Hello,

We inspect the voids under floors and behind plant in dry buildings, and we build our own field equipment. We need a modular snake robot with a camera in its head, to go where a person can't and a wheeled crawler gets stuck. We'll build five a year.

It has to pass through a 100 mm hole and be no longer than 2.1 m when straight. One person carries it, so please keep it under 5 kg. It must fold at least 80° either way, in both planes, to get round pipes and beams. Once inside, it should lift its camera at least 400 mm off the floor and hold it there while the operator looks about. Allow for another 50 g at the nose, as we sometimes add a sensor.

Cables snag, so there can be no tether. We want live colour pictures and sound by radio, in the dark, and 45 minutes of crawling on a charge. It must recharge within 16 hours from the supplies we already own: 24 V, 2 A, with a 5.5/2.1 mm plug. They shut off on overload. The rooms are dry, at 5 to 35 °C.

It will wedge itself now and then. A drive that stalls mustn't break anything. Someone standing beside the robot must be able to cut every drive with one slap of the hand, whichever way up it has rolled.

Repairs happen on site with hand keys. We'd like to carry few kinds of spares, and to change a battery without taking the body apart.

This is a mid-priced working tool: cost matters, but less than getting the robot back out. Our workshop is a small model-making and machining shop with two technicians. There is no money for moulds, and nobody has time for long hand-fitting.

Regards,
Field equipment manager

The designer's answer:

**What lifting the camera asks of the joints**

The 100 mm hole sets the girth, and the 400 mm view sets the torque. The head rises on a column of modules while the rest lies on the floor as its base. With the column's foot 35 mm up and 110 mm between joints, three modules reach 365 mm with the head level, and four reach 475 mm. So the column has four.

I budget 0.27 kg a module and 0.17 kg for the head. Held out level with the 50 g payload, the column asks about 3.7 N m of its foot: four modules at a mean 0.25 m, the head at 0.5 m and the payload at 0.54 m. At 15° from plumb this falls to 3.7 × sin 15° = 1.0 N m. The controller therefore keeps the column within 15°, and raises it curled up.

**One hinge a module, turned a quarter each time**

A two-axis joint would bend both ways at one place. It needs two servos and a cross-piece, and two standard servos end to end already take 109 mm over their ears. A single hinge, turned 90° from the one before, gives both planes with one simple module. A square turn in a given plane is then available every 220 mm.

I take sixteen modules: four for the column and twelve on the floor. Six of those twelve joints have upright axes when the body lies flat, and bent 53 to 86° they close it into a ring, a broad foot for the column. Overall length is 102 mm of head, 15 × 110 mm between joints, and 92 mm from the last joint to the stop button: 1,844 mm.

**Batteries beside the servo, not in the tail**

One large battery would send every servo's current through the joints. At a third of stall, nine servos at 1.3 A and seven at 2.7 A make about 31 A, far too much for a thin lead that flexes. Each module instead carries two protected 18650 cells in series. The bus lead then carries only ground, data, the stop circuit and charging current, with a small supply for the head and tail electronics at the ends.

Cells behind the servo would stretch the pitch to about 153 mm (37 of servo, 69 of cell, 47 of yoke) and the robot to 2.5 m. Beside it, they measure 64.6 mm over both, which fits a 70 mm barrel.

The cells stand 26.8 mm out of the barrel's front wall, alongside the joint, in guards. The guards' outer corners sweep a radius of √(13² + 33.75²) = 36.2 mm. The yoke's plate begins at 44 mm, so 7.8 mm is left at every bend.

**Two strengths of servo in one case size**

The next servo size up weighs about 190 g. Sixteen of those and the cells would come to 4.5 kg before any shell. The standard size, 40.4 × 20 mm, comes in two strengths: 4 N m at stall with about 1.3 N m for long, and 7.5 with 2.5.

- Joints 1 to 4 need 0.15, 0.6, 1.4 and 2.4 N m with everything ahead held level. The 4 N m servo does this. Joints 3 and 4 can bear it only briefly.
- Joint 5 needs 3.7 N m level, which leaves a 4 N m servo no margin. It gets the strong one.
- Joint 6 would need about 5.4 N m to lift all ahead of it, and joint 11 about 4.8 N m to lift the six bare modules behind it. So joints 5 to 11 have the strong servo.
- Joint 12 needs about 3.2 N m for the five modules behind it, before the tail's fittings, so joints 12 to 16 go back to the lighter one.

Joint 9 would need about 9 N m to hold the eight rear modules straight out. No servo here gives that, so the controller leaves them on the floor. Crawling humps are estimated at 1.2 N m, close to what the lighter servo bears for long; that is to be tested.

**Getting 7.5 N m into printed resin**

At five robots a year moulds are out. Milled aluminium shells with the same walls would add about 1.7 kg (an estimated 80 g of resin a module, at 2.35 times the density) and break the mass limit. Barrels, yokes, head and tail are therefore printed in a tough, ABS-like resin of 45 MPa. Their screws go into metal, mostly captive nuts, never into a thread in the resin.

A servo spline is only 5.9 mm across, too small to drive resin directly. A milled 7075-T6 arm spreads the torque into a pocket in the cheek. At its tip, 17 mm out, the force is about 7.5 / 0.017 = 440 N. The pocket is milled to 0.03 mm of play, so that reversals don't hammer the arm loose, and a bolt clamps the tip in it.

The cheek's neck is 22 × 6 mm. In bending it sees 7,500 / (6 × 22² / 6) = 15.5 MPa. Corners in the pocket raise that locally to an estimated 37 MPa. A barrel twisted by its neighbour sees an estimated 40. The yoke is printed on its side so that the layers run along the cheeks.

The opposite cheek turns on a 695 ball bearing. Its pivot is a boss on an aluminium plate that replaces the servo's floor. A stainless spacer passes through the bearing into that boss and draws out again. The cheeks stand 25 mm from the centre, so the spline's tip, at 24.4 mm, slides in between them.

**The barrel**

It is split along the plane of the cells. The idler half carries the servo's ears on two ledges, and the arm half closes over it. The skin is 1.6 mm, ribbed by the cells' shelves and the servo bay's walls. Both halves are printed standing on their rear face, so the cell channels drain. A yoke fits its barrel either way round.

Bare cells would touch the floor before their barrel beyond about 6° nose-down, and a blow could crush one and start a fire. So both halves run on round the cells as guards, 25 mm long and 1.2 mm thick. They end 1.8 mm short of the cells, clear of the keeper's pads, and a flat floor reaches a cell only beyond about 40°. They are split with the barrel, so one half may have to bear alone. With the robot's whole weight of 50 N on its tip, square to the split, it sees 50 × 25 × 6.47 / 377 = 21 MPa at its root, under half of the resin's 45. A blow is still to be tested. The guards add 4 g a module, about 1% to the joints' loads.

**Leads across a moving joint**

A 3 mm bus lead crosses in the 4.3 mm gap between servo back and cheek. A fork grips it on the barrel and a clip on the yoke, and its slack rolls round in a loop between them. Its plug snaps into a seat between two clips, so the contacts take no strokes. At joints 3 and 8 the lead loops over the cheek instead and stands out to about 43 mm from the body's axis.

**Head, tail and stop**

The head holds a bought 44 mm camera with twelve LEDs, a microphone and a video transmitter. The tail holds the data radio, the charging socket in a sunk well, and a latching button in its end face that stands 4 mm proud. The button feeds a run line to every module. When it opens, each module's load switch drops out.

**Assembly and service**

The cell plugs, board and servo go into the idler half. The arm half closes it, then cells, keeper and yoke follow. Modules join with a pivot screw, an arm screw and a tip screw, and the bus is plugged last. To change a cell, bend the joint square away from it, take out the two screws that this uncovers, draw the keeper, unplug the cell and draw it out by its tab.

**Check against the brief**

- 100 mm hole: met. The body is 70 mm, and about 85 mm over the loose service plug at the head.
- Length: met, 1.84 m.
- Mass: 4.74 kg by estimate, with fasteners, bare boards and 0.06 kg of cell guards. Leads and the boards' parts could bring it close to 5 kg; to be weighed. If they take it over, one floor module (0.27 kg) must go, and the column be tried on a ring with five upright joints.
- Folding: met at fourteen joints, 90° either way. The looped leads at joints 3 and 8 are still to be tried over the whole range.
- Camera height: met, 475 mm upright and 460 mm at 15° of lean.
- Holding the view with 50 g more: met, about 1.1 N m at 15° of lean with the head tipped level, against 2.5.
- Pictures, sound and light without a tether: fitted; radio range is to be tested.
- 45 minutes: 2.6 Ah / 2.7 A gives 58 minutes for a strong servo at full continuous load; to be tested.
- Charging: about 14 hours by estimate, to be tested. The chargers take 16 × 0.21 A × 8.4 V = 28 W, about 1.5 A at 24 V with losses, which is under the supply's 2 A. The surge on plugging in has to be measured on one of the buyer's supplies.
- 5 to 35 °C, dry: the shells are open, which suits dry rooms only. Servo heating at 35 °C is to be tested.
- Stall without damage: to be proof-tested. Full stall would give 40 of 45 MPa, a thin margin, so the controller sets the strong servo's current limit at three quarters of stall, which gives 30 MPa. That leaves 5.6 N m, barely over the 5.4 of joint 6's full lift, which has to be tried before the controller may use it. The module's board cuts a stalled servo after 1 s.
- One-slap stop: not yet shown. The tail's button can be struck at any roll while the robot lies stretched out, but with the column raised the ring shuts it in, about 30 mm from module 5. A hand that reached in there would also be under the column, so the radio stop must be proven before release. The tail's button alone would leave anyone at the head 1.84 m from a stop, so whoever stands beside the robot carries a palm button, to be supplied with it but not in the model yet, that cuts the drives by radio. It signals five times a second; outside the voids, half a second without it cuts them too, and so does a hung processor on the master board. The operator sets the robot for a void once it is inside, and back before it comes out. The radio stop leaves the master board awake, so that the operator can start the drives again; it is still to be tested. There are no brakes, so a raised column falls when a stop is used. It reaches 4 × 110 + 102 = 542 mm, so a label on the tail, by the stop button, tells people to keep 1 m away from it, palm button in hand. This hazard remains open: the buyer has to be asked whether a label and a distance are enough, or the joints need brakes.
- Hand keys: met for every screw, with hexagon keys of 1.5, 2 and 2.5 mm; the nuts of the tail's socket and button also need 13 and 14 mm spanners.
- Battery change: met, by two screws and the keeper, with the barrel left closed.
- Few spares: partly met. All modules share their barrel halves and keeper, and fifteen joints share one yoke, but there are two servos. The strong one fits every joint and can be the only spare, but at joint 1 the controller caps it at 4 N m, which is all that the head's yoke is laid out for.
- Little hand-fitting: not shown. Each robot has 150 nuts to bond and sixteen arm pockets to mill; the hours have to be worked out from a first module.
- Cost: not costed; parts, printing and labour must be priced before release.

design.py (build123d, millimetres) builds the pieces and their assembly, and ends with product, the parts list, where each made piece names the folder of its shop programs. Its other words: bodies: what moves as one, the first standing still; joins: how the copies of a body hold; joints: a tree, each at 0 in the pose drawn; cables: drawn only; order: each copy with the way it comes from, and how far; show: about six seconds of the product at work; yearly: how many are made in a year; spec: the ratings, loads, sizes and flows of such a product; drives: what moves each axis; tools: tool points with their payload. Part 1 of 3:

FILE: design.py
"""Modular snake robot: a camera head and sixteen like modules, each one hinge, turned 90 degrees to the next.

A module's frame has its origin on its own joint, x toward the head, z along the joint toward the servo arm,
and y toward the cells. A yoke's frame has its origin on the joint that it spans, and x toward its own barrel.
"""
import math
from functools import cache

from build123d import *


# ---- The chain
MODULES = 16
PITCH = 110  # joint to joint
BODY_R = 35
TRAVEL = 90  # of each joint, to either side of straight
BASE = 7  # the module at the front of the ring
HEAVY = range(5, 12)  # the column's foot and the middle of the body bear the most, and take the heavy servo
# The nose-down slopes of a crawling hump: in the air, and where it lands, by the joint at its crest. From 3 the cells' guards bear before the barrel.
HUMP_FALL, HUMP_TOES = 19, {13: 5, 5: 2}
BEND = {1: 84, 2: -4, 3: 3, 4: -3, 5: -90, 6: -86, 7: 0, 8: -61, 9: 0, 10: 72, 11: 0, 12: 53, 13: 0, 14: 58, 15: 0, 16: 86}
ROLL = {1: 90, 2: 90, 3: 90, 4: -90, 5: 90, 6: 90, 7: -90, 8: 90, 9: 90, 10: -90, 11: 90, 12: 90, 13: -90, 14: 90, 15: -90}

# ---- Fits and edges
PLAY = 0.25  # round a part that lies in a printed pocket, and round spigots that must go in together
SNUG = 0.15  # on a printed pilot or pocket that locates, each side
LEAD_IN = 0.4
EDGE = 0.7  # chamfer on the shells' rims
M3_CLEAR = 3.4
M2_CLEAR = 2.4

# ---- Screws go into metal: nuts bonded in slots that they enter from the side, and bonded inserts under the boards
SHELL_SCREW_L, BARREL_SCREW_L, KEEPER_SCREW_L = 12, 16, 25
NUT_AF, NUT_H, LOCK_NUT_H, NUT_PLAY = 5.5, 2.4, 4, 0.3
NUT_DEPTH = 5.8  # from the face of a boss to its nut
INSERT_D, INSERT_L, INSERT_PLAY, INSERT_POST_D = 3, 4, 0.05, 6.4

# ---- Servo: standard size, 25-tooth spline of 5.9, ears on 49.5 x 10
SERVO_L, SERVO_W = 40.4, 20
SERVO_AXIS = 10.1  # from the near end of the case
SERVO_UP, SERVO_DOWN = 10, 26.7  # case above and below the ears' underside
EARS_L, EAR_T, EAR_HOLE = 54.5, 2.5, 3.2
EAR_PITCH = (49.5, 10)
EAR_Z = 9
COLLAR_D, COLLAR_H, GEAR_COVER_D = 13, 1.6, 10
SPLINE_D, SPLINE_ROOT, SPLINE_TEETH, SPLINE_H = 5.9, 5.4, 25, 3.8
SPLINE_TIP = 0.5  # plain end of the shaft
CASE_SCREW_PITCH, CASE_SCREW_L = (35.4, 15), 30
CASE_THREAD = (5, 13)  # the case screws pass through the middle case and end in the gear cover
GROMMET = (3.5, 6, 4)  # round the lead, on the near end
CASE_GROOVES, CASE_GROOVE_PITCH, CASE_GROOVE = 5, 3, (28, 1.5, 0.8)  # in each flank of the heavy servo's aluminium case: length, width, depth
STALL, HEAVY_STALL = 4, 7.5
HEAVY_CAP = 0.75 * HEAVY_STALL  # by the current limit that the controller sets
SERVO_X = SERVO_AXIS - SERVO_L / 2
SERVO_FLOOR = EAR_Z - SERVO_DOWN
COLLAR_TOP = EAR_Z + SERVO_UP + COLLAR_H
SPLINE_TOP = COLLAR_TOP + SPLINE_H
SERVO_LEAD_Z = SERVO_FLOOR + 4
EAR_HOLES = [(SERVO_X + i * EAR_PITCH[0] / 2, j * EAR_PITCH[1] / 2) for i in (1, -1) for j in (1, -1)]
CASE_HOLES = [(SERVO_X + i * CASE_SCREW_PITCH[0] / 2, j * CASE_SCREW_PITCH[1] / 2) for i in (1, -1) for j in (1, -1)]

# ---- Cells: IEC 18650, lengthened by their protection board; all leads leave at the front
CELL_D, CELL_L = 18.6, 69
CELL_Y, CELL_REAR = 23, -54.2
CELL_FRONT = CELL_REAR + CELL_L
CELL_LEAD_AT = (24, -5.5)
CELL_PAD, CELL_PAD_R = (10, 6, 4), 1  # foam, squeezed by 30%; it holds cells of 68.5 to 70

# ---- Leads
BUS_D, WIRE_D, THIN_D, FINE_D, AERIAL_D = 3, 1.6, 1.3, 1, 0.8  # WIRE_D is 0.5 mm2 with a thin wall, which bears 11 A
LOOP_R = 10  # of leads that hang free
SLEEVE = (7, 5.6, 2.6)  # binds a cell's leads where they hang in a wide loop
# A cell's plug is a mated Micro-Fit 3.0 pair, 2 x 2. It lies in the barrel and draws out of its port by the end that stands proud
PACK_PLUG, PACK_LATCH, PACK_PLUG_PROUD, PACK_PLUG_Z = (25, 7, 8.3), 2.7, 6, -15.5
PACK_TURN = -61  # the pigtail's loop behind the board gives the plug 20 of travel
VIDEO_AERIAL = 13  # a quarter wave at 5.8 GHz; the data radio's, at 868 MHz, is 82 long

# ---- Bus lead: held in the barrel's mouth and on the idler cheek, it rolls between the two in a loop 67 long
BUS_RUN, BUS_LOOP = 27.5, 39.5  # from the body's axis: under the board, and where it loops over a cheek
BUS_Y, BUS_R = 7.5, 15  # it passes the pivot on this side; its widest bend
# The loop's three corners at each bend of the joint: x of the first, x and y of the second on the yoke, and how far the third lies before the clip
BUS_ROLL_STEP = 30
BUS_ROLL = [(51, 16, -7, 8), (21, 16, -11, 10), (9, 19, -14, 11), (2, 19, -16, 13), (-2, 17, -17, 16), (-8, 12, -18, 18), (-8, 7, -17, 22)]
BUS_CLIP_AT, BUS_HEADING, BUS_SLOPE = (36.5, 1, -19.5), 80, 8  # where and how the loop enters the yoke's clip
CLIP_L, CLIP_BORE, CLIP_MOUTH, CLIP_WALL, CLIP_FOOT = 3.5, 2.6, 1.8, 1.4, 5.5  # the silicone jacket is pushed through the mouth, and stays squeezed
BUS_PLUG, PLUG_EDGE, PLUG_LATCH = (14, 8, 5.5), 0.2, 0.6
PIGTAIL_LEG = 8  # of the pigtail's bend, from the plug to the second clip
PIGTAIL_RISE, HEAD_PIGTAIL_RISE = 15, 18  # from there to its turn toward the board
WINDOW_LEG = 10  # from the clip to the window that a looped lead comes in by
CATCH_L, CATCH_T, CATCH_BARB = 5, 0.8, 0.55  # the leaf that snaps over the plug's edge, at 1% of strain; a fingernail frees it

# ---- Barrel
FRONT, REAR = -12, -63
SKIN = 1.6  # the barrel's wall, which shelves, bay and posts rib
WALL, END_WALL = 2.4, 2  # of head and tail
SHELF_Z, SHELF_T, GUIDE_W = 9.6, 1, 2.4  # each cell slides between two guides and two shelves, which take the servo's torque to the skin
SHELF_HOLE, SHELF_HOLE_PITCH = 12, 19
GUARD_L, GUARD_T = 25, 1.2  # round the cells ahead of the front wall; they end clear of the pads
BAY_IN = SERVO_W / 2 + PLAY
BAY_OUT = BAY_IN + 3  # over the rails, and over the ribs that hold the board
BAY_WALL = 1.6  # between these
BAY_REAR, BAY_TOP, BOARD_RIB = -47, 25, 7
BAY_WINDOW, BAY_WINDOW_AT = (23, 18, 3), (-28.5, 20.5)  # in each wall of the bay, for air round the servo
VENT_X, VENT_L, VENT_W, VENT_PITCH = -43, 22, 3, 8.5
NOTCH_Y, NOTCH_W, NOTCH_L = 4.5, 9, 10
NOTCH_RIB = 3  # behind the idler half's notch the skin is so thick, and over this length
PATCH_X, PATCH_L, PATCH_W, PATCH_ANGLE = -58.5, 6, 9, 15  # two sunk patches behind the vents
PINHOLE_X, PINHOLE_D = -59.5, 2.5  # between the patches
FLUTE_X, FLUTE_L, FLUTE_W, FLUTE_ANGLES = -45, 24, 1.5, (74, 84, -74, -84)  # over each cell
DIAGONALS = (45, -45)  # from the joint's axis
SLIT_X, SLIT_L, SLIT_W = -26, 15, 2.4
PANEL_L, PANEL_W, PANEL_DEPTH = 25, 13, 0.6
SQUARE_X, SQUARE = -45, 8
PORT_AT, PORT_D = (19.5, 17.5), 12  # in the arm half's front wall: the servo's lead passes with its plug on
PACK_PORT, PACK_PLAY = (12, 8, 0.8), 0.5  # in the idler half's: each takes a cell's plug with its latch
PORT_FRAME, PORT_FRAME_Z, PORT_DEPTH = (16, 16), -13, 4  # the front wall is thickened inward round each of these
PACK_PORTS = [(side * (BAY_OUT + PACK_PORT[0] / 2), PACK_PLUG_Z) for side in (1, -1)]
PACK_PLUG_Y = BAY_OUT + PACK_PLAY + PACK_PLUG[2] / 2
POST_AT, POST_W, POST_R = (-58.5, 24), 9, 3  # the two screws that close the barrel
CELL_STOP = 1.2  # ties each post to the skin and the bay
POST_SEAT, POST_BORE, POST_RING = 6, 6.6, 8
NUT_SEAT, NUT_LIP = 4.5, 10.5  # a nylon-insert nut, which the yoke shuts in
YOKE_SCREW_AT, BOSS_D, BOSS_L, SCREW_DEPTH = (15, 24), 9, 9.5, 10.5  # each boss fills the corner between wall and post
SPIGOT_D, SPIGOT_L = 5.4, 1.5
NOSE_R, NOSE_LOW, BRIDGE_T = 22, 11, 3
LEDGE_FRONT, LEDGE_REAR, LEDGE_LOW, EAR_NUT_Z = 17.6, -39, 4, 5.4  # under the servo's ears
LEAD_GAP = GROMMET[1] + 0.6  # the front ledge is forked, so that the servo's lead passes down it
GRIP_X, GRIP_L, GRIP_WALL = -29.5, 4, 2  # the forks that hold the bus lead

# ---- Cell keeper: a bar before both cells, and a tongue that carries the nuts of the servo's front ear
KEEPER_Y, KEEPER_T, KEEPER_H = 20, 3, 10
TONGUE_H, TONGUE_NUT = 6.4, 2.4

# ---- Yoke
PLATE_T = 3
YOKE_FACE = PITCH + REAR
YOKE_ROOT = YOKE_FACE - PLATE_T
CHEEK_R, CHEEK_IN, CHEEK_OUT = 11, 25, 31
RIM_W, RIM_H = 2.6, 1
FLARE_X, FLARE_ANGLE, FLARE_R = 27, 42, 12
RAMP = (24, 33)  # where a cheek rises to the body's width
GUSSET = 4.5  # by which its inside thickens from there to the root
WINDOW_X, WINDOW_L, WINDOW_R, WINDOW_WEB = 35.5, 10, 3, 5  # two in each cheek's root
ARM_WINDOW_W, IDLER_WINDOW_W = 7, 9.5
OPENING, CROSS_OPENING = (52, 21, 6), (26, 41, 5)  # in the plate: length, width, corner
ROOT_POCKET, ROOT_POCKET_W, ROOT_WALL, ROOT_R = 5, 41, 1.6, 1.5  # each cheek's root is hollow toward the barrel

# ---- Servo arm
ARM_R, ARM_TIP_R, ARM_L, ARM_T = 4.8, 3.2, 17, 3
ARM_TOP = CHEEK_OUT + RIM_H
ARM_FOOT = COLLAR_TOP + 0.5
ARM_H = ARM_TOP - ARM_FOOT
ARM_SOCKET = SPLINE_TOP - ARM_FOOT
ARM_TEETH = ARM_SOCKET - 0.3
ARM_BORE, ARM_BORE_DEPTH = 6.5, 3.5  # DIN 974, for M3
SPLINE_PLAY, ARM_PLAY = 0.04, 0.03  # the arm's pocket is milled to size
TIP_SCREW_L, TIP_BOSS_D = 10, 9.4  # the boss holds a nut on the cheek's inside

# ---- Idler side: servo back, spacer and a 695 bearing (5 x 13 x 4)
BEARING_BORE, BEARING_D, BEARING_W = 5, 13, 4
BEARING_Z = CHEEK_IN + 1.5
SHOULDER_D, BEARING_PRESS = 10.5, 0.05
BACK_T, BACK_CORNER = 3, 1
BACK_H, PIVOT_D = BEARING_Z + SERVO_FLOOR, 7.5  # its boss bears on the bearing's inner ring
CORNER_T, CORNER_R = 1.2, 2.5  # sunk corners keep the case screws from the bus lead
REGISTER, REGISTER_H = (30, 16, 2), 1  # enters the open middle case
BACK_POCKET, BACK_POCKET_X, BACK_FLOOR = (19, 13, 3), -14, 1  # behind the pivot's boss, toward the motor
SEAT_D, SEAT_DEPTH = 5, 2.5
SPACER_D, SPACER_FLANGE, SPACER_BORE, SPACER_EDGE = 7, 1, 3.2, 0.3
SPACER_FIT, SPACER_L = 4.99, BEARING_W + SEAT_DEPTH - 0.3
BUS_Z = (SERVO_FLOOR - BACK_T - CHEEK_IN) / 2  # the bus lead crosses the joint between servo back and cheek

# ---- Boards
BOARD_T = 1.6
PH_MATED, MICRO_FIT_MATED = 8, 17.6  # JST PH and Molex Micro-Fit 3.0 sockets with their plugs in
PH_PITCH, MICRO_FIT_PITCH, SOLDER_PITCH = 2, 3, 2.7
JOINT_BOARD, JOINT_BOARD_X = (50, 23), -42.5
JOINT_SOCKETS = {"front": (-9, 0), "rear": (0, 0), "servo": (17, 0), "cell": (-17.2, 7)}
HEAD_BOARD, HEAD_BOARD_X, HEAD_BOARD_HOLE = (28, 50), 49, 21.5
HEAD_SOCKETS = {"bus": (-4.5, -6), "camera": (9.5, -12.5), "microphone": (-9.5, 14), "service": (5, 15), "aerial": (11.5, 12)}
TRANSMITTER, TRANSMITTER_AT = (16, 14, 3), (4, 3.5)
MASTER_BOARD, MASTER_BOARD_X, MASTER_BOARD_Y = (30, 40), -79, 8
MASTER_SOCKETS = {"bus": (-6, -6), "switch": (-10.5, 13), "charge": (-11.5, -10), "aerial": (12.5, 11.5)}
RADIO, RADIO_AT = (16, 16, 3), (4, 1.5)

# ---- Head
HEAD_ROWS = [(YOKE_FACE, 29.5, BODY_R), (58, 29.5, 34), (72, 28.8, 31.5), (84, 28, 28.8), (93, 27.5, 27.5)]  # x, half height, half width
NOSE_X, NOSE_FILLET = 99, 4.5
HEAD_SCREW_AT, HEAD_BOSS_D = (22, 14), 9.5
CAMERA_D, CAMERA_BACK, CAMERA_FRONT = 44, 66, 102
CAMERA_FACE_D, CAMERA_DEPTH, CAMERA_SCREW_Z = 36, 9, 14
BULKHEAD_T, BULKHEAD_HOLE = 2.5, 16
LEDS, LED_R, LED_D, LED_H = 12, 14, 4, 3.5
HOOD_D, HOOD_H, LENS_D, LED_FLOOR = 21, 8, 9, 4
MIC_D, MIC_H, MIC_X = 6, 2.7, 56
SERVICE_X, SERVICE_ANGLE, SERVICE_SLIT = 55, -10, 1.4
SERVICE_PLUG = (13, 5, 4)

# ---- Tail
TAIL_END, TAIL_PLATE_X, TAIL_PLATE_T = -88, -83, 2.5
TAIL_SCREW_Z, TAIL_BOSS_D, TAIL_SCREW_WELL = 29, 9.5, 8
TAIL_OPENING = (40, 44, 12)  # the leads lie in loops through it
AERIAL_R, AERIAL_H, AERIAL_EYES, EYE = 29, 2.5, (10, -50), (4, 3, 4.5)  # the radio's wire runs round the plate
TAIL_SPOKES, SPOKE_W, HUB_D = 6, 2, 9
TAIL_VENT_R, TAIL_VENT_D = 19, 8
JACK_X, JACK_ANGLE, JACK_R = -74.5, 72, 29  # the charge socket; angles as on the barrel, from the joint's axis
JACK_WELL, JACK_BODY = 12, 13
JACK_PANEL, JACK_PANEL_ANGLE = (18, 28), 82
TAIL_HOLE_ANGLE, TAIL_HOLE = 42, 5
TAIL_PINHOLE_X, TAIL_PINHOLE_ANGLE = -68, 92
TAIL_SLOTS, TAIL_SLOT_L = (16, -16, 100, -100, 164, -164), 12
LABEL, LABEL_T, LABEL_ANGLE = (17, 26), 0.2, -58  # warns that a raised column falls when the robot is stopped
JACK_HOLE = 8.2
# The stop button, in the tail plate: a 12 mm panel switch on M12 x 0.75. It latches after 1.5, and stands 4 behind the tail's rim
SWITCH_BUSH, SWITCH_HOLE, SWITCH_THREAD_L, SWITCH_BODY = 12, 12.2, 12, 18
SWITCH_BEZEL, SWITCH_BEZEL_H, BUTTON_D, BUTTON_H = 14, 1.5, 9, 4
SWITCH_TAGS, SWITCH_TAG_PITCH = 5, 5

FORE, AFT, LEFT, RIGHT, ARM_SIDE, IDLER_SIDE = (1, 0, 0), (-1, 0, 0), (0, 1, 0), (0, -1, 0), (0, 0, 1), (0, 0, -1)
ON_FLOOR = (Align.CENTER, Align.CENTER, Align.MIN)
HANGING = (Align.CENTER, Align.CENTER, Align.MAX)
YOKE_SCREWS = [(i * YOKE_SCREW_AT[0], j * YOKE_SCREW_AT[1]) for i in (1, -1) for j in (1, -1)]
HEAD_SCREWS = [(i * HEAD_SCREW_AT[0], j * HEAD_SCREW_AT[1]) for i in (1, -1) for j in (1, -1)]
SPOKE_STEP = math.radians(360 / TAIL_SPOKES)
MASTER_POSTS = [(TAIL_VENT_R * math.cos(SPOKE_STEP), side * TAIL_VENT_R * math.sin(SPOKE_STEP)) for side in (1, -1)]  # each on a spoke
MASTER_HOLES = [(y - MASTER_BOARD_Y, z) for y, z in MASTER_POSTS]
SWITCH_AT = (-TAIL_VENT_R * math.cos(SPOKE_STEP / 2), TAIL_VENT_R * math.sin(SPOKE_STEP / 2))  # in one of the vents
POSTS = [(POST_AT[0], side * POST_AT[1]) for side in (1, -1)]
FRONT_EARS, REAR_EARS = EAR_HOLES[:2], EAR_HOLES[2:]
CASE_FRONT, CASE_REAR = SERVO_AXIS + PLAY, SERVO_AXIS - SERVO_L - PLAY  # the ends of the servo's pocket

# On a yoke. The seat's x runs along the bus lead, through its clip and its plug; the pigtail then turns through a second clip, which stands on the plate.
BUS_SEAT = Pos(*BUS_CLIP_AT) * Rot(0, 0, BUS_HEADING) * Rot(0, -BUS_SLOPE, 0)
SEAT_END = CLIP_L + BUS_PLUG[0] + 2 * SNUG
PIGTAIL_CORNER = (BUS_SEAT * Pos(SEAT_END + PIGTAIL_LEG, 0, 0)).position
PIGTAIL_CLIP = Plane(PIGTAIL_CORNER + Vector(0, 0, PIGTAIL_LEG), x_dir=ARM_SIDE, z_dir=AFT).location

# Where the nuts bear. Each plane's z runs the way that its screw points, and its x toward the mouth of the slot.
BARREL_NUTS = [Plane((x, y, -NUT_SEAT), AFT, IDLER_SIDE) for x, y in POSTS]
FRONT_EAR_NUTS = [Plane((x, y, -LEDGE_LOW - TONGUE_NUT), AFT, IDLER_SIDE) for x, y in FRONT_EARS]
REAR_EAR_NUTS = [Plane((x, y, EAR_NUT_Z), FORE, IDLER_SIDE) for x, y in REAR_EARS]
ARM_HALF_NUTS, IDLER_HALF_NUTS = [[Plane((REAR + NUT_DEPTH, y, z), (0, 0, -side), FORE) for y, z in YOKE_SCREWS if z * side > 0] for side in (1, -1)]
MODULE_NUTS = REAR_EAR_NUTS + IDLER_HALF_NUTS + ARM_HALF_NUTS + FRONT_EAR_NUTS
TIP_NUT = Plane((ARM_L, 0, CHEEK_IN), FORE, IDLER_SIDE)
HEAD_NUTS = [Plane((YOKE_FACE + NUT_DEPTH, y, z), (0, -y, 0), FORE) for y, z in HEAD_SCREWS]
TAIL_NUTS = [Plane((TAIL_PLATE_X + NUT_DEPTH, 0, side * TAIL_SCREW_Z), (0, 0, -side), FORE) for side in (1, -1)]


def across(x):
    """The plane across the body at x; its own axes are y and z."""
    return Plane.YZ.offset(x)


def looking_back(x):
    """The same plane, facing the tail."""
    return Plane((x, 0, 0), x_dir=(0, 1, 0), z_dir=(-1, 0, 0))


def from_below(x, y, z):
    return Location((x, y, z), (180, 0, 0))


def round_body(angle, radius):
    """A plane that faces outward at that radius, turned about the body from z toward -y; its own x runs along the body."""
    return Plane.XY.rotated((angle, 0, 0)).offset(radius)


@cache
def spigot():
    """A dowel to go round a screw, with its lead-in; the screw's hole is cut once it is in place."""
    with BuildPart() as dowel:
        Cylinder(SPIGOT_D / 2, SPIGOT_L, align=ON_FLOOR)
        chamfer(dowel.edges().sort_by(Axis.Z)[-1], LEAD_IN)
    return dowel.part


def spigot_seat(depth):
    """Cuts, at the current places, the seat of a spigot and the screw's hole under it."""
    CounterSinkHole(SPIGOT_D / 2 + PLAY, SPIGOT_D / 2 + PLAY + 0.3, SPIGOT_L + 0.3, 90)
    Hole(M3_CLEAR / 2, depth)


def insert_seat():
    """Cuts, at the current places, the seat of a bonded insert, with room for the screw's tip."""
    CounterSinkHole(INSERT_D / 2 + INSERT_PLAY, INSERT_D / 2 + LEAD_IN, INSERT_L, 90)
    Hole(M2_CLEAR / 2, INSERT_L + 1.2)


@cache
def nut_slot(reach, height=NUT_H):
    """The room of an M3 nut that slides in along x."""
    with BuildPart() as slot:
        with BuildSketch():
            RegularPolygon(NUT_AF / 2 + SNUG, 6, major_radius=False)
            Rectangle(reach, NUT_AF + 2 * SNUG, align=(Align.MIN, Align.CENTER))
        extrude(amount=height + NUT_PLAY)
    return slot.part


def spline_outline(play=0.0):
    """The corners of the servo's 25-tooth spline."""
    step = 2 * math.pi / SPLINE_TEETH
    flanks = [(0.1, SPLINE_ROOT), (0.4, SPLINE_D), (0.6, SPLINE_D), (0.9, SPLINE_ROOT)]
    return [((d + play) / 2 * math.cos((n + t) * step), (d + play) / 2 * math.sin((n + t) * step)) for n in range(SPLINE_TEETH) for t, d in flanks]


def arm_flank(grow=0.0):
    """Where the arm's straight flank meets its hub and its tip."""
    lean = math.asin((ARM_R - ARM_TIP_R) / ARM_L)
    return [(x + (r + grow) * math.sin(lean), (r + grow) * math.cos(lean)) for x, r in ((0, ARM_R), (ARM_L, ARM_TIP_R))]


def arm_outline(grow=0.0):
    (x0, y0), (x1, y1) = arm_flank(grow)
    with BuildSketch(mode=Mode.PRIVATE) as outline:
        with BuildLine():
            ThreePointArc((x0, y0), (-ARM_R - grow, 0), (x0, -y0))
            Line((x0, -y0), (x1, -y1))
            ThreePointArc((x1, -y1), (ARM_L + ARM_TIP_R + grow, 0), (x1, y1))
            Line((x1, y1), (x0, y0))
        make_face()
    return outline.sketch


# ---------------------------------------------------------------- the module's printed pieces
@cache
def barrel_half():
    """What the two halves of a barrel share, above the split."""
    length, channel_r = FRONT - REAR, CELL_D / 2 + PLAY
    cells, slot = [(CELL_Y, 0), (-CELL_Y, 0)], nut_slot(BOSS_D / 2 + 0.5)
    with BuildPart() as half:
        with BuildSketch(across(REAR)):
            Circle(BODY_R)
        extrude(amount=length)
        chamfer(half.edges().filter_by(GeomType.CIRCLE), EDGE)
        # The room inside, less the bosses for the yoke's screws
        with BuildSketch(across(REAR)):
            Circle(BODY_R - SKIN)
            with GridLocations(*[2 * at - BOSS_D + BODY_R for at in YOKE_SCREW_AT], 2, 2):
                RectangleRounded(BODY_R, BODY_R, BOSS_D / 2, mode=Mode.SUBTRACT)
        extrude(amount=BOSS_L, mode=Mode.SUBTRACT)
        with BuildSketch(across(REAR + BOSS_L)):
            Circle(BODY_R - SKIN)
        extrude(amount=length - BOSS_L - SKIN, mode=Mode.SUBTRACT)
        # The posts behind the cells, and the web that each cell stops on
        with BuildPart():
            with BuildSketch():
                with Locations(((REAR + CELL_REAR) / 2, 0)), GridLocations(0, 2 * POST_AT[1], 1, 2):
                    RectangleRounded(CELL_REAR - REAR, POST_W, POST_R)
            extrude(amount=BODY_R)
            with BuildSketch():
                with Locations((CELL_REAR - CELL_STOP, 0)):
                    Rectangle(CELL_STOP, 2 * BODY_R, align=(Align.MIN, Align.CENTER))
                    Rectangle(BAY_REAR - CELL_REAR + CELL_STOP, 2 * (BAY_IN + BAY_WALL), align=(Align.MIN, Align.CENTER))
                Rectangle(2 * PITCH, 2 * BAY_IN, mode=Mode.SUBTRACT)
            extrude(amount=SHELF_Z + SHELF_T)
            with Locations(across(REAR)):
                Cylinder(BODY_R - 1, length, align=ON_FLOOR, mode=Mode.INTERSECT)
        # The cells' shelves and guides, and the walls of the servo's bay
        with BuildSketch(across(CELL_REAR)):
            with Locations((0, SHELF_Z)):
                Rectangle(2 * BODY_R, SHELF_T, align=(Align.CENTER, Align.MIN))
            Rectangle(2 * BODY_R, GUIDE_W)
            Rectangle(2 * (BAY_IN + BAY_WALL), 2 * BODY_R, mode=Mode.SUBTRACT)
            Circle(BODY_R - 1, mode=Mode.INTERSECT)
        extrude(amount=FRONT - CELL_REAR)
        with Locations(((CELL_REAR + FRONT - SKIN) / 2, 0, SHELF_Z + SHELF_T)), GridLocations(SHELF_HOLE_PITCH, BAY_IN + BODY_R - SKIN, 2, 2):
            Hole(SHELF_HOLE / 2, SHELF_T)
        for outside, run in ((BAY_IN + BAY_WALL, FRONT - BAY_REAR), (BAY_OUT, BOARD_RIB)):
            with BuildSketch(across(BAY_REAR)):
                Circle(BODY_R - 1)
                Rectangle(2 * outside, 2 * BODY_R, mode=Mode.INTERSECT)
                Rectangle(2 * BAY_IN, 2 * BODY_R, mode=Mode.SUBTRACT)
            extrude(amount=run)
        # Guards carry the cells' channels on in front of the wall
        with Locations(across(FRONT)), Locations(*cells):
            Cylinder(channel_r + GUARD_T, GUARD_L, align=ON_FLOOR)
        chamfer(half.edges().group_by(Axis.X)[-1], LEAD_IN)
        with Locations(across(FRONT + GUARD_L)), Locations(*cells):
            CounterSinkHole(channel_r, channel_r + LEAD_IN, FRONT + GUARD_L - CELL_REAR, 90)
        with BuildSketch(Plane.XZ):
            with Locations(BAY_WINDOW_AT):
                RectangleRounded(*BAY_WINDOW)
        extrude(amount=BAY_OUT, both=True, mode=Mode.SUBTRACT)
        with BuildSketch(across(FRONT)):
            Rectangle(2 * BAY_IN, 2 * BAY_TOP)
        extrude(amount=-SKIN, mode=Mode.SUBTRACT)
        split(bisect_by=Plane.XY)
        # Vents and the notch for the bus lead
        with BuildSketch(Plane.XY.offset(BAY_TOP - 1)):
            with Locations((VENT_X, 0)), GridLocations(0, VENT_PITCH, 1, 3):
                SlotOverall(VENT_L, VENT_W)
            with Locations((PINHOLE_X, 0)):
                Circle(PINHOLE_D / 2)
            with Locations((FRONT, NOTCH_Y)):
                RectangleRounded(2 * NOTCH_L, NOTCH_W, 1)
        extrude(amount=BODY_R, mode=Mode.SUBTRACT)
        # On each diagonal a sunk panel with a slit, and a sunk square behind it; two sunk patches behind the vents, and flutes over the cells
        for angle in DIAGONALS:
            with BuildSketch(round_body(angle, BODY_R - SKIN - 1)):
                with Locations((SLIT_X, 0)):
                    SlotOverall(SLIT_L, SLIT_W)
            extrude(amount=2 * SKIN, mode=Mode.SUBTRACT)
            for x, size, width, turn in ((FRONT - END_WALL - PANEL_L, PANEL_L, PANEL_W, angle), (SQUARE_X - SQUARE / 2, SQUARE, SQUARE, angle),
                                         (PATCH_X - PATCH_L / 2, PATCH_L, PATCH_W, math.copysign(PATCH_ANGLE, angle))):
                with BuildSketch(across(x)):
                    Circle(BODY_R + 1)
                    Circle(BODY_R - PANEL_DEPTH, mode=Mode.SUBTRACT)
                    Rectangle(width, 2 * BODY_R, rotation=turn, align=(Align.CENTER, Align.MIN), mode=Mode.INTERSECT)
                extrude(amount=size, mode=Mode.SUBTRACT)
        with BuildSketch(*[round_body(angle, BODY_R - PANEL_DEPTH) for angle in FLUTE_ANGLES]):
            with Locations((FLUTE_X, 0)):
                SlotOverall(FLUTE_L, FLUTE_W)
        extrude(amount=SKIN, mode=Mode.SUBTRACT)
        # The joint board stands in a groove across the bay
        with Locations((JOINT_BOARD_X - BOARD_T / 2, 0, 0)):
            Box(BOARD_T + 2 * SNUG, JOINT_BOARD[1] + 2 * SNUG, JOINT_BOARD[0] + 2 * SNUG, mode=Mode.SUBTRACT)
        with Locations(looking_back(REAR)), Locations(*[(y, -z) for y, z in YOKE_SCREWS if z > 0]):
            spigot_seat(SCREW_DEPTH)
        with Locations(*ARM_HALF_NUTS):
            add(slot, mode=Mode.SUBTRACT)
        # The holes of the barrel's own screws, each in a sunk ring
        with Locations(*POSTS):
            Cylinder(M3_CLEAR / 2, BODY_R, align=ON_FLOOR, mode=Mode.SUBTRACT)
        with BuildPart(mode=Mode.SUBTRACT):
            with Locations(*POSTS):
                Cylinder(POST_RING / 2, BODY_R, align=ON_FLOOR)
            with Locations(across(REAR)):
                Cylinder(BODY_R - PANEL_DEPTH, length, align=ON_FLOOR, mode=Mode.SUBTRACT)
    return half.part


def rails(height):
    """The bay's walls run on beside the servo; they rise from the split."""
    with BuildPart(mode=Mode.PRIVATE) as pair:
        with Locations((FRONT, 0, 0)), GridLocations(0, BAY_IN + BAY_OUT, 1, 2):
            Box(LEDGE_FRONT - FRONT, BAY_OUT - BAY_IN, height, align=(Align.MIN, Align.CENTER, Align.MIN))
    return pair.part


def make_barrel_arm_half():
    ear_top = EAR_Z + EAR_T
    sides, shared = rails(ear_top + BRIDGE_T), barrel_half()
    with BuildPart() as half:
        add(shared)
        add(sides)
        with Locations(across(FRONT)), Locations(PORT_AT, (-PORT_AT[0], PORT_AT[1])):
            Cylinder(PORT_D / 2, SKIN, align=HANGING, mode=Mode.SUBTRACT)
        # The nose bridges the front ear and its ledge, and leaves room for the cell keeper below
        with BuildSketch(Plane.XY.offset(KEEPER_H / 2 + PLAY)):
            with BuildLine():
                Polyline((LEDGE_FRONT, BAY_OUT), (CASE_FRONT, BAY_OUT), (CASE_FRONT, -BAY_OUT), (LEDGE_FRONT, -BAY_OUT))
                ThreePointArc((LEDGE_FRONT, -BAY_OUT), (NOSE_R, 0), (LEDGE_FRONT, BAY_OUT))
            make_face()
        extrude(amount=ear_top + BRIDGE_T - KEEPER_H / 2 - PLAY, dir=ARM_SIDE)
        Box(LEDGE_FRONT + SNUG, 2 * BAY_IN, ear_top, align=(Align.MIN, Align.CENTER, Align.MIN), mode=Mode.SUBTRACT)
        with Locations(*FRONT_EARS):
            Cylinder(EAR_HOLE / 2, BODY_R, align=ON_FLOOR, mode=Mode.SUBTRACT)
        with Locations(Plane.XY.offset(POST_SEAT)), Locations(*POSTS):
            Cylinder(POST_BORE / 2, BODY_R, align=ON_FLOOR, mode=Mode.SUBTRACT)
        with Locations(*[from_below(x, y, 0) for x, y in POSTS]):
            spigot_seat(POST_SEAT)
    return half.part


def make_barrel_idler_half():
    sides, shared, dowel = rails(NOSE_LOW), barrel_half(), spigot()
    ear_slot, post_slot = nut_slot(CASE_REAR - REAR_EARS[0][0]), nut_slot(POST_AT[0] - REAR, LOCK_NUT_H)
    with BuildPart() as half:
        add(shared, rotation=(180, 0, 0))
        add(sides, rotation=(180, 0, 0))
        # Ledges under the servo's ears rise through the split and pilot the other half
        for x0, x1 in ((LEDGE_REAR, CASE_REAR), (CASE_FRONT, LEDGE_FRONT)):
            with Locations(((x0 + x1) / 2, 0, 0)):
                Box(x1 - x0, 2 * BAY_IN, LEDGE_LOW, align=HANGING)
                Box(x1 - x0, 2 * (BAY_IN - SNUG), EAR_Z, align=ON_FLOOR)
        chamfer(half.edges().group_by(Axis.Z)[-1], LEAD_IN)
        with Locations(Plane.XY.offset(EAR_Z)), Locations(*REAR_EARS):
            CounterSinkHole(M3_CLEAR / 2, M3_CLEAR / 2 + LEAD_IN, EAR_Z + LEDGE_LOW, 90)
        with Locations(*REAR_EAR_NUTS):
            add(ear_slot, mode=Mode.SUBTRACT)
        with BuildSketch(Plane.XY.offset(EAR_Z)):
            with Locations((FRONT_EARS[0][0], 0)):
                Rectangle(NOSE_R, LEAD_GAP)
                SlotCenterToCenter(EAR_PITCH[1], M3_CLEAR, rotation=90)
        extrude(amount=-EAR_Z - LEDGE_LOW, mode=Mode.SUBTRACT)
        with Locations(*POSTS):
            add(dowel)
            Hole(M3_CLEAR / 2, NUT_SEAT)
        with Locations(*BARREL_NUTS):
            add(post_slot, mode=Mode.SUBTRACT)
        with Locations(Plane.XY.offset(-NUT_LIP)), Locations(*POSTS):
            Cylinder(POST_BORE / 2, BODY_R, align=HANGING, mode=Mode.SUBTRACT)
        # A frame behind each port and a rib behind the notch bear the servo's flank when the body is twisted
        with BuildSketch(across(FRONT - SKIN)):
            with Locations(*[(y, PORT_FRAME_Z) for y, z in PACK_PORTS]):
                Rectangle(*PORT_FRAME)
            with GridLocations(2 * CELL_Y, 0, 2, 1):
                Circle(CELL_D / 2 + PLAY, mode=Mode.SUBTRACT)
            Circle(BODY_R - 1, mode=Mode.INTERSECT)
        extrude(amount=SKIN - PORT_DEPTH)
        with BuildSketch(across(FRONT - NOTCH_L)):
            Circle(BODY_R - 1)
            Circle(BODY_R - NOTCH_RIB, mode=Mode.SUBTRACT)
            Rectangle(2 * (BAY_IN + BAY_WALL), BODY_R, align=(Align.CENTER, Align.MAX), mode=Mode.INTERSECT)
        extrude(amount=-NOTCH_RIB)
        # The ports of the cells' plugs. A slot through each wall of the bay lets plug and pigtail in from the side, soldered to their board
        with BuildSketch(across(FRONT)):
            with Locations(*PACK_PORTS):
                RectangleRounded(*PACK_PORT)
        extrude(amount=-PORT_DEPTH, mode=Mode.SUBTRACT)
        front_wall = half.faces().filter_by(Plane.YZ).filter_by_position(Axis.X, FRONT - SNUG, FRONT + SNUG)
        chamfer([edge for face in front_wall for port in face.inner_wires() for edge in port.edges()], LEAD_IN)
        with BuildSketch(Plane.XZ):
            with Locations((BAY_REAR, PACK_PLUG_Z)):
                Rectangle(BAY_WINDOW_AT[0] - BAY_REAR, PACK_PORT[1], align=(Align.MIN, Align.CENTER))
        extrude(amount=BAY_OUT, both=True, mode=Mode.SUBTRACT)
        # Forks grip the bus lead: one in the bay's mouth, which the servo back shuts, and one behind the notch for a lead that loops over the cheek
        for x, y, z, top in ((FRONT - GRIP_L / 2, BUS_Y, BUS_Z, SERVO_FLOOR - BACK_T - PLAY), (GRIP_X, 0, -BUS_RUN, BUS_D - BUS_RUN)):
            with BuildSketch(across(x)) as grip:
                with Locations((y, top)):
                    Rectangle(CLIP_BORE + 2 * GRIP_WALL, BODY_R + top, align=(Align.CENTER, Align.MAX))
                    SlotCenterToCenter(2 * (top - z), CLIP_BORE, rotation=90, mode=Mode.SUBTRACT)
                Circle(BODY_R - 1, mode=Mode.INTERSECT)
                chamfer(grip.vertices().group_by(Axis.Y)[-1], LEAD_IN)
            extrude(amount=GRIP_L / 2, both=True)
        with Locations(across(FRONT)), Locations((BUS_Y, BUS_Z)):
            Cone(CLIP_BORE / 2 - SNUG, BUS_D / 2 + PLAY, 2 * LEAD_IN, align=HANGING, mode=Mode.SUBTRACT)
    return half.part


def make_cell_keeper():
    """In the module's frame. With the front ear's two screws out it draws forward, and each cell slides out while the joint is bent away from it."""
    slot = nut_slot(FRONT_EARS[0][0] - CASE_FRONT)
    with BuildPart() as keeper:
        with Locations((CASE_FRONT, 0, -LEDGE_LOW)):
            Box(LEDGE_FRONT + KEEPER_T - CASE_FRONT, 2 * (BAY_IN - SNUG), TONGUE_H, align=(Align.MIN, Align.CENTER, Align.MAX))
        chamfer(keeper.edges().group_by(Axis.X)[0], LEAD_IN)
        with BuildSketch() as bar:
            with Locations((LEDGE_FRONT, 0)):
                Rectangle(KEEPER_T, 2 * KEEPER_Y, align=(Align.MIN, Align.CENTER))
            fillet(bar.vertices().group_by(Axis.X)[-1], KEEPER_T - 1)
        extrude(amount=KEEPER_H / 2, both=True)
        with Locations(*FRONT_EAR_NUTS):
            add(slot, mode=Mode.SUBTRACT)
        with Locations(Plane.XY.offset(-LEDGE_LOW)), Locations(*FRONT_EARS):
            CounterSinkHole(M3_CLEAR / 2, M3_CLEAR / 2 + LEAD_IN, TONGUE_H, 90)
    return keeper.part


def make_cell_pad():
    """As cut, before the keeper presses it on its cell"""
    length, width, thickness = CELL_PAD
    with BuildPart() as pad:
        with BuildSketch():
            RectangleRounded(length, width, CELL_PAD_R)
        extrude(amount=thickness)
    return pad.part


@cache
def lead_clip():
    """A keyhole for the bus lead, which runs along x; its mouth faces z, and both ends are flared."""
    half = CLIP_BORE / 2 + CLIP_WALL
    with BuildPart() as clip:
        with BuildSketch(across(0)) as section:
            with Locations((0, half)):
                Rectangle(2 * half, half + CLIP_FOOT, align=(Align.CENTER, Align.MAX))
                Rectangle(CLIP_MOUTH, 2 * half, mode=Mode.SUBTRACT)
            Circle(CLIP_BORE / 2, mode=Mode.SUBTRACT)
            chamfer(section.vertices().group_by(Axis.Y)[-1], LEAD_IN)
        extrude(amount=CLIP_L)
        with Locations(looking_back(0), across(CLIP_L)):
            CounterSinkHole(CLIP_BORE / 2, CLIP_BORE / 2 + LEAD_IN, CLIP_L / 2, 90)
    return clip.part


@cache
def bus_seat():
    """In the seat's frame: the plug lies on edge between the lead's clip and a stop, and a leaf snaps it against a wall"""
    clip, half_w, half_h = lead_clip(), BUS_PLUG[2] / 2 + SNUG, BUS_PLUG[1] / 2
    barb, leaf_top = SNUG + CATCH_BARB, half_h + 3 * CATCH_BARB
    with BuildPart() as seat:
        add(clip)
        with Locations((0, 0, -half_h)):
            Box(SEAT_END, 2 * half_w, CLIP_FOOT - half_h, align=(Align.MIN, Align.CENTER, Align.MAX))
        with Locations((SEAT_END, 0, -CLIP_FOOT)):
            Box(CLIP_WALL, 2 * half_w, CLIP_FOOT - BUS_D / 2 - PLAY, align=(Align.MIN, Align.CENTER, Align.MIN))
        with BuildSketch(across(SEAT_END - PLUG_EDGE)):
            Polygon((half_w, -CLIP_FOOT), (half_w + CATCH_T, -CLIP_FOOT), (half_w + CATCH_T, leaf_top), (half_w, leaf_top),
                    (half_w - barb, half_h + PLUG_EDGE), (half_w - barb, half_h), (half_w, half_h), align=None)
            with Locations((-half_w, -CLIP_FOOT)):
                Rectangle(PLATE_T, CLIP_FOOT + half_h, align=(Align.MAX, Align.MIN))
        extrude(amount=-CATCH_L)
    return seat.part


def cheeks(half_height):
    """The two cheeks of a joint up to their root, on a body that is 2 x half_height across them."""
    root, seat, clip = YOKE_ROOT, bus_seat(), lead_clip()
    flare_y = CHEEK_R + (root - FLARE_X) * math.tan(math.radians(FLARE_ANGLE))
    rim, pocket = arm_outline(RIM_W), arm_outline(ARM_PLAY)
    with BuildPart(mode=Mode.PRIVATE) as fork:
        with BuildSketch(Plane.XZ):
            Polygon((-CHEEK_R - 1, CHEEK_IN), (RAMP[0], CHEEK_IN), (root, CHEEK_IN - GUSSET), (root, BODY_R + 0.5),
                    (RAMP[1], BODY_R + 0.5), (RAMP[0], CHEEK_OUT), (-CHEEK_R - 1, CHEEK_OUT), align=None)
        extrude(amount=BODY_R, both=True)
        with BuildSketch() as plan:
            Polygon((0, -CHEEK_R), (FLARE_X, -CHEEK_R), (root, -flare_y), (root, flare_y), (FLARE_X, CHEEK_R), (0, CHEEK_R), align=None)
            fillet(plan.vertices().filter_by_position(Axis.X, FLARE_X - 1, FLARE_X + 1), FLARE_R)
            Circle(CHEEK_R)
        extrude(amount=BODY_R + 1, mode=Mode.INTERSECT)
        with BuildSketch(across(root)):
            Circle(BODY_R) if half_height == BODY_R else Ellipse(half_height, BODY_R)
        extrude(amount=-root - CHEEK_R - 1, mode=Mode.INTERSECT)
        mirror(about=Plane.XY)
        for width, side in ((ARM_WINDOW_W, 1), (IDLER_WINDOW_W, -1)):
            with BuildSketch():
                with Locations((WINDOW_X, 0)), GridLocations(0, WINDOW_WEB + width, 1, 2):
                    RectangleRounded(WINDOW_L, width, WINDOW_R)
            extrude(amount=side * (BODY_R + 1), mode=Mode.SUBTRACT)
        # Arm side: a rimmed pocket takes the torque, and a bolt clamps the arm's tip in it
        with BuildSketch(Plane.XY.offset(CHEEK_OUT - 1)):
            add(rim)
        extrude(amount=RIM_H + 1)
        with BuildSketch(Plane.XY.offset(ARM_TOP)):
            add(pocket)
        extrude(amount=-ARM_T, mode=Mode.SUBTRACT)
        chamfer(fork.faces().filter_by(Plane.XY).sort_by(Axis.Z)[-1].inner_wires()[0].edges(), LEAD_IN)
        with Locations((0, 0, CHEEK_IN)):
            Cylinder(ARM_R + ARM_PLAY, CHEEK_OUT - CHEEK_IN, align=ON_FLOOR, mode=Mode.SUBTRACT)
        with BuildSketch(TIP_NUT):
            Circle(TIP_BOSS_D / 2)
            RegularPolygon(NUT_AF / 2 + SNUG, 6, major_radius=False, mode=Mode.SUBTRACT)
        extrude(amount=NUT_H)
        with Locations(TIP_NUT):
            Hole(EAR_HOLE / 2, ARM_TOP - CHEEK_IN)
        # Idler side: the seat of the 695 bearing, with a shoulder on its outer ring, and a groove by which the servo back's boss slides in and out
        with Locations(from_below(0, 0, -ARM_TOP)):
            Cylinder(BEARING_D / 2 + RIM_W, RIM_H + 1, align=HANGING)
            CounterSinkHole((BEARING_D - BEARING_PRESS) / 2, BEARING_D / 2 + LEAD_IN, ARM_TOP - BEARING_Z, 90)
            Hole(SHOULDER_D / 2, ARM_TOP - CHEEK_IN)
        with Locations((0, 0, -CHEEK_IN)):
            Box(CHEEK_R + 1, PIVOT_D + 2 * PLAY, BEARING_Z - CHEEK_IN + PLAY, align=(Align.MAX, Align.CENTER, Align.MAX), mode=Mode.SUBTRACT)
        # The bus plug's seat, with a clip on either side of it, so that no contact takes the joint's strokes or a snag
        with Locations(BUS_SEAT):
            Box(SEAT_END, BUS_PLUG[2] + 2 * SNUG, BUS_PLUG[1], align=(Align.MIN, Align.CENTER, Align.CENTER), mode=Mode.SUBTRACT)
            add(seat)
        with Locations(PIGTAIL_CLIP):
            add(clip)
    return fork.part


def make_yoke():
    """Fits its barrel either way round."""
    fork, dowel = cheeks(BODY_R), spigot()
    screws = [(z, y) for y, z in YOKE_SCREWS]
    with BuildPart() as yoke:
        with BuildSketch(across(YOKE_ROOT)):
            Circle(BODY_R)
            RectangleRounded(*OPENING, mode=Mode.SUBTRACT)
            RectangleRounded(*CROSS_OPENING, mode=Mode.SUBTRACT)
        extrude(amount=PLATE_T)
        chamfer(yoke.faces().sort_by(Axis.X)[-1].edges(), EDGE)
        add(fork)
        with BuildSketch(across(YOKE_FACE)) as pockets:
            Circle(BODY_R - ROOT_WALL)
            Rectangle(ROOT_POCKET_W, 2 * BODY_R, mode=Mode.INTERSECT)
            Rectangle(2 * BODY_R, 2 * (CHEEK_IN - GUSSET + ROOT_WALL), mode=Mode.SUBTRACT)
            fillet(pockets.vertices(), ROOT_R)
        extrude(amount=-ROOT_POCKET, mode=Mode.SUBTRACT)
        with Locations(across(YOKE_FACE)), Locations(*screws):
            add(dowel)
            Hole(EAR_HOLE / 2, PLATE_T)
    return yoke.part


# ---------------------------------------------------------------- the joint's metal pieces
def make_servo_arm():
    """z = 0 is the foot of the hub."""
    outline = arm_outline()
    with BuildPart() as arm:
        with BuildSketch(Plane.XY.offset(ARM_H - ARM_T)):
            add(outline)
        extrude(amount=ARM_T)
        Cylinder(ARM_R, ARM_H - ARM_T, align=ON_FLOOR)
        chamfer(arm.edges().group_by(Axis.Z)[0] + arm.edges().group_by(Axis.Z)[-1], SPACER_EDGE)
        with Locations((0, 0, ARM_H)):
            CounterBoreHole(M3_CLEAR / 2, ARM_BORE / 2, ARM_BORE_DEPTH)
            with Locations((ARM_L, 0)):
                Hole(M3_CLEAR / 2)
        Cylinder(SPLINE_ROOT / 2, ARM_SOCKET, align=ON_FLOOR, mode=Mode.SUBTRACT)
        with BuildSketch():  # standard 25-tooth servo spline
            Polygon(*spline_outline(SPLINE_PLAY), align=None)
        extrude(amount=ARM_TEETH, mode=Mode.SUBTRACT)
        Cone(SPLINE_D / 2 + 0.15, SPLINE_D / 2 + 0.15 - LEAD_IN, LEAD_IN, align=ON_FLOOR, mode=Mode.SUBTRACT)
    return arm.part


def make_servo_back():
    """Takes the place of the servo's floor, carries the idler's pivot and cools the motor; z = 0 lies on the case"""
    with BuildPart() as back:
        with BuildSketch():
            with Locations((SERVO_X, 0)):
                RectangleRounded(SERVO_L, SERVO_W, BACK_CORNER)
        extrude(amount=BACK_T)
        with BuildSketch(Plane.XY.offset(CORNER_T)):
            with Locations((SERVO_X, 0)), GridLocations(*[pitch + 2 * CORNER_R for pitch in CASE_SCREW_PITCH], 2, 2):
                RectangleRounded(4 * CORNER_R, 4 * CORNER_R, CORNER_R)
        extrude(amount=BACK_T, mode=Mode.SUBTRACT)
        Cylinder(PIVOT_D / 2, BACK_H, align=ON_FLOOR)
        with BuildSketch():
            with Locations((SERVO_X, 0)):
                RectangleRounded(*REGISTER)
        extrude(amount=-REGISTER_H)
        chamfer(back.edges().group_by(Axis.Z)[0] + back.edges().group_by(Axis.Z)[-1], SPACER_EDGE)
        with BuildSketch(Plane.XY.offset(-REGISTER_H)):
            with Locations((BACK_POCKET_X, 0)):
                RectangleRounded(*BACK_POCKET)
        extrude(amount=REGISTER_H + BACK_T - BACK_FLOOR, mode=Mode.SUBTRACT)
        with Locations((0, 0, BACK_H)):
            CounterSinkHole(SEAT_D / 2, SEAT_D / 2 + SPACER_EDGE, SEAT_DEPTH, 90)
            Hole(3 / 2)  # M3
        with Locations(*CASE_HOLES):
            Hole(M2_CLEAR / 2)
    return back.part

def make_pivot_spacer():
    """Passes through the bearing into the servo back, and draws out again; z = 0 is the flange's face on the inner ring"""
    with BuildPart() as spacer:
        Cylinder(SPACER_FIT / 2, SPACER_L, align=HANGING)
        chamfer(spacer.edges().group_by(Axis.Z)[0], SPACER_EDGE)
        Cylinder(SPACER_D / 2, SPACER_FLANGE, align=ON_FLOOR)
        Hole(SPACER_BORE / 2)
    return spacer.part


# ---------------------------------------------------------------- head and tail
def make_head_yoke():
    half_height = HEAD_ROWS[0][1]
    fork, dowel = cheeks(half_height), spigot()
    posts = [(0, HEAD_BOARD_HOLE), (0, -HEAD_BOARD_HOLE)]
    with BuildPart() as yoke:
        with BuildSketch(across(YOKE_ROOT)):
            Ellipse(half_height, BODY_R)
            with Locations(HEAD_SOCKETS["bus"]):  # the bus lead passes with its plug on
                RectangleRounded(BUS_PLUG[0], BUS_PLUG[0], 2, mode=Mode.SUBTRACT)
        extrude(amount=PLATE_T)
        add(fork)
        with Locations(across(YOKE_FACE)), Locations(*HEAD_SCREWS):
            add(dowel)
            Hole(EAR_HOLE / 2, PLATE_T)
        with Locations(across(HEAD_BOARD_X)), Locations(*posts):  # the head board stands on two posts
            Cylinder(INSERT_POST_D / 2, HEAD_BOARD_X - YOKE_FACE, align=HANGING)
            insert_seat()
    return yoke.part


def head_body(rows, wall=0.0):
    with BuildPart(mode=Mode.PRIVATE) as body:
        for x, half_height, half_width in rows:
            with BuildSketch(across(x)):
                Ellipse(half_height - wall, half_width - wall)
        loft()
    return body.part


def make_head_shell():
    bulkhead = CAMERA_BACK - BULKHEAD_T
    nose_root, nose_r, _ = HEAD_ROWS[-1]
    outside, room = head_body(HEAD_ROWS), head_body(HEAD_ROWS[:3], WALL)
    mic_seat, slot = HEAD_ROWS[0][1] - MIC_H - 0.3, nut_slot(HEAD_BOSS_D / 2 + 0.5)
    with BuildPart() as shell:
        with BuildSketch(across(nose_root)):
            Circle(nose_r)
        extrude(amount=NOSE_X - nose_root)
        fillet(shell.edges().sort_by(Axis.X)[-1], NOSE_FILLET)
        add(outside)
        # Room for the board behind the bulkhead, less four bosses and the microphone's pad
        with BuildPart(mode=Mode.SUBTRACT):
            add(room)
            split(bisect_by=across(bulkhead), keep=Keep.BOTTOM)
            with Locations(across(YOKE_FACE)), Locations(*HEAD_SCREWS):
                Cylinder(HEAD_BOSS_D / 2, bulkhead - YOKE_FACE, align=ON_FLOOR, mode=Mode.SUBTRACT)
            with Locations(round_body(-90, mic_seat - END_WALL)), Locations((MIC_X, 0)):
                Cylinder(MIC_D / 2 + END_WALL, 2 * WALL, align=ON_FLOOR, mode=Mode.SUBTRACT)
        with Locations(across(NOSE_X)):
            CounterSinkHole(CAMERA_D / 2 + SNUG, CAMERA_D / 2 + SNUG + LEAD_IN, NOSE_X - CAMERA_BACK, 90)
        with Locations(across(CAMERA_BACK)):
            Hole(BULKHEAD_HOLE / 2, BULKHEAD_T)
            with Locations((0, CAMERA_SCREW_Z), (0, -CAMERA_SCREW_Z)):
                Hole(M3_CLEAR / 2, BULKHEAD_T)
        with Locations(looking_back(YOKE_FACE)), Locations(*HEAD_SCREWS):
            spigot_seat(SCREW_DEPTH)
        with Locations(*HEAD_NUTS):
            add(slot, mode=Mode.SUBTRACT)
        with Locations(round_body(-90, mic_seat)), Locations((MIC_X, 0)):
            Cylinder(MIC_D / 2 + SNUG, 2 * WALL, align=ON_FLOOR, mode=Mode.SUBTRACT)
            Hole(MIC_D / 2 - 1, END_WALL + 1)
        # The service lead is pushed into a slit, which grips it and which the yoke closes
        with BuildSketch(round_body(SERVICE_ANGLE, BODY_R - 2 * WALL)):
            with Locations((YOKE_FACE, 0)):
                SlotOverall(2 * (SERVICE_X + WIRE_D - YOKE_FACE), SERVICE_SLIT)
        extrude(amount=3 * WALL, mode=Mode.SUBTRACT)
    return shell.part


def make_tail_shell():
    """Screwed to the last barrel as a yoke would be."""
    inner, floor, dowel = BODY_R - WALL, REAR - PLATE_T, spigot()
    screws, slot = [(0, TAIL_SCREW_Z), (0, -TAIL_SCREW_Z)], nut_slot(TAIL_BOSS_D / 2 + 0.5)
    with BuildPart() as shell:
        with BuildSketch(across(TAIL_END)):
            Circle(BODY_R)
        extrude(amount=REAR - TAIL_END)
        with Locations(across(TAIL_END)):
            Cylinder(inner, floor - TAIL_END, align=ON_FLOOR, mode=Mode.SUBTRACT)
        chamfer(shell.edges().group_by(Axis.X)[0] + shell.edges().group_by(Axis.X)[-1], EDGE)
        with Locations(across(TAIL_PLATE_X)):  # ahead of the plate it is as thin as a barrel
            Cylinder(BODY_R - SKIN, floor - TAIL_PLATE_X, align=ON_FLOOR, mode=Mode.SUBTRACT)
        with BuildSketch(across(TAIL_PLATE_X)):  # bosses for the plate
            with Locations(*screws):
                Circle(TAIL_BOSS_D / 2)
        extrude(amount=floor - TAIL_PLATE_X)
        with Locations(looking_back(TAIL_PLATE_X)), Locations(*screws):
            CounterSinkHole(M3_CLEAR / 2, M3_CLEAR / 2 + LEAD_IN, SCREW_DEPTH, 90)
        with Locations(*TAIL_NUTS):
            add(slot, mode=Mode.SUBTRACT)
        with BuildSketch(across(floor)):
            RectangleRounded(*TAIL_OPENING)
        extrude(amount=PLATE_T, mode=Mode.SUBTRACT)
        with Locations(across(REAR)), Locations(*YOKE_SCREWS):
            add(dowel)
            Hole(EAR_HOLE / 2, PLATE_T)
        # The warning label lies in a sunk panel
        with BuildSketch(across(JACK_X)):
            Circle(BODY_R + 1)
            Circle(BODY_R - PANEL_DEPTH, mode=Mode.SUBTRACT)
            Rectangle(LABEL[1] + 2 * PLAY, 2 * BODY_R, rotation=LABEL_ANGLE, align=(Align.CENTER, Align.MIN), mode=Mode.INTERSECT)
        extrude(amount=LABEL[0] / 2 + PLAY, both=True, mode=Mode.SUBTRACT)
        # The charge socket lies in a sunk panel and a well, out of the ground's reach
        with BuildSketch(round_body(JACK_ANGLE, JACK_R - WALL)):
            with Locations((JACK_X, 0)):
                RectangleRounded(JACK_WELL + 2 * END_WALL, JACK_WELL + 2 * END_WALL, 3)
        extrude(amount=BODY_R - SKIN - JACK_R + WALL)
        with BuildSketch(across(JACK_X)):
            Circle(BODY_R + 1)
            Circle(BODY_R - PANEL_DEPTH, mode=Mode.SUBTRACT)
            Rectangle(JACK_PANEL[1], 2 * BODY_R, rotation=JACK_PANEL_ANGLE, align=(Align.CENTER, Align.MIN), mode=Mode.INTERSECT)
        extrude(amount=JACK_PANEL[0] / 2, both=True, mode=Mode.SUBTRACT)
        with BuildSketch(round_body(JACK_ANGLE, JACK_R)):
            with Locations((JACK_X, 0)):
                RectangleRounded(JACK_WELL, JACK_WELL, 2)
        extrude(amount=BODY_R, mode=Mode.SUBTRACT)
        for x, angle, radius, d in ((JACK_X, JACK_ANGLE, JACK_R, JACK_HOLE), (JACK_X, TAIL_HOLE_ANGLE, BODY_R, TAIL_HOLE),
                                    (TAIL_PINHOLE_X, TAIL_PINHOLE_ANGLE, BODY_R, PINHOLE_D)):
            with Locations(round_body(angle, radius)), Locations((x, 0)):
                Hole(d / 2, WALL + 0.5)
        for angle in TAIL_SLOTS:
            with BuildSketch(round_body(angle, inner - 0.5)):
                with Locations((JACK_X, 0)):
                    SlotOverall(TAIL_SLOT_L, SLIT_W)
            extrude(amount=2 * WALL, mode=Mode.SUBTRACT)
    return shell.part


def make_tail_plate():
    """z = 0 lies on the shell's bosses; the spokes face the rear."""
    radius, height = BODY_R - WALL - PLAY, TAIL_PLATE_X - TAIL_END
    with BuildPart() as plate:
        Cylinder(radius, height, align=ON_FLOOR)
        chamfer(plate.edges().filter_by(GeomType.CIRCLE), LEAD_IN)
        with BuildSketch(Plane.XY.offset(TAIL_PLATE_T)):
            Circle(radius - END_WALL)
            with PolarLocations(0, TAIL_SPOKES):
                Rectangle(radius, SPOKE_W, align=(Align.MIN, Align.CENTER), mode=Mode.SUBTRACT)
            Circle(HUB_D / 2 + SPOKE_W, mode=Mode.SUBTRACT)
            with Locations(SWITCH_AT):  # the stop button stands on a boss as high as the rim
                Circle(SWITCH_BEZEL / 2 + SPOKE_W, mode=Mode.SUBTRACT)
            Circle(HUB_D / 2)
            with Locations((0, TAIL_SCREW_Z), (0, -TAIL_SCREW_Z)):
                Circle(TAIL_SCREW_WELL / 2)
        extrude(amount=height, mode=Mode.SUBTRACT)
        with PolarLocations(TAIL_VENT_R, TAIL_SPOKES, 180 / TAIL_SPOKES):
            Hole(TAIL_VENT_D / 2)
        with Locations((*SWITCH_AT, height)):
            CounterSinkHole(SWITCH_HOLE / 2, SWITCH_HOLE / 2 + SPACER_EDGE, height, 90)
        with Locations(*[from_below(x, y, TAIL_PLATE_X - MASTER_BOARD_X) for x, y in MASTER_POSTS]):  # for the master board
            Cylinder(INSERT_POST_D / 2, MASTER_BOARD_X - TAIL_PLATE_X, align=HANGING)
            insert_seat()
        for angle in AERIAL_EYES:
            with Locations(Rot(0, 0, -angle) * Pos(AERIAL_R, 0, 0)):
                Box(*EYE, align=HANGING)
                with Locations(Location((0, 0, -AERIAL_H), (90, 0, 0))):
                    Hole(AERIAL_D / 2 + PLAY, EYE[1])
        with Locations((0, TAIL_SCREW_Z), (0, -TAIL_SCREW_Z)):
            Hole(EAR_HOLE / 2)
    return plate.part


# ---------------------------------------------------------------- boards
def bare_board(size, holes=()):
    with BuildPart() as board:
        with BuildSketch():
            Rectangle(*size)
            for at in holes:
                with Locations(at):
                    Circle(M2_CLEAR / 2, mode=Mode.SUBTRACT)
        extrude(amount=BOARD_T)
    return board.part


def make_joint_board():
    return bare_board(JOINT_BOARD)
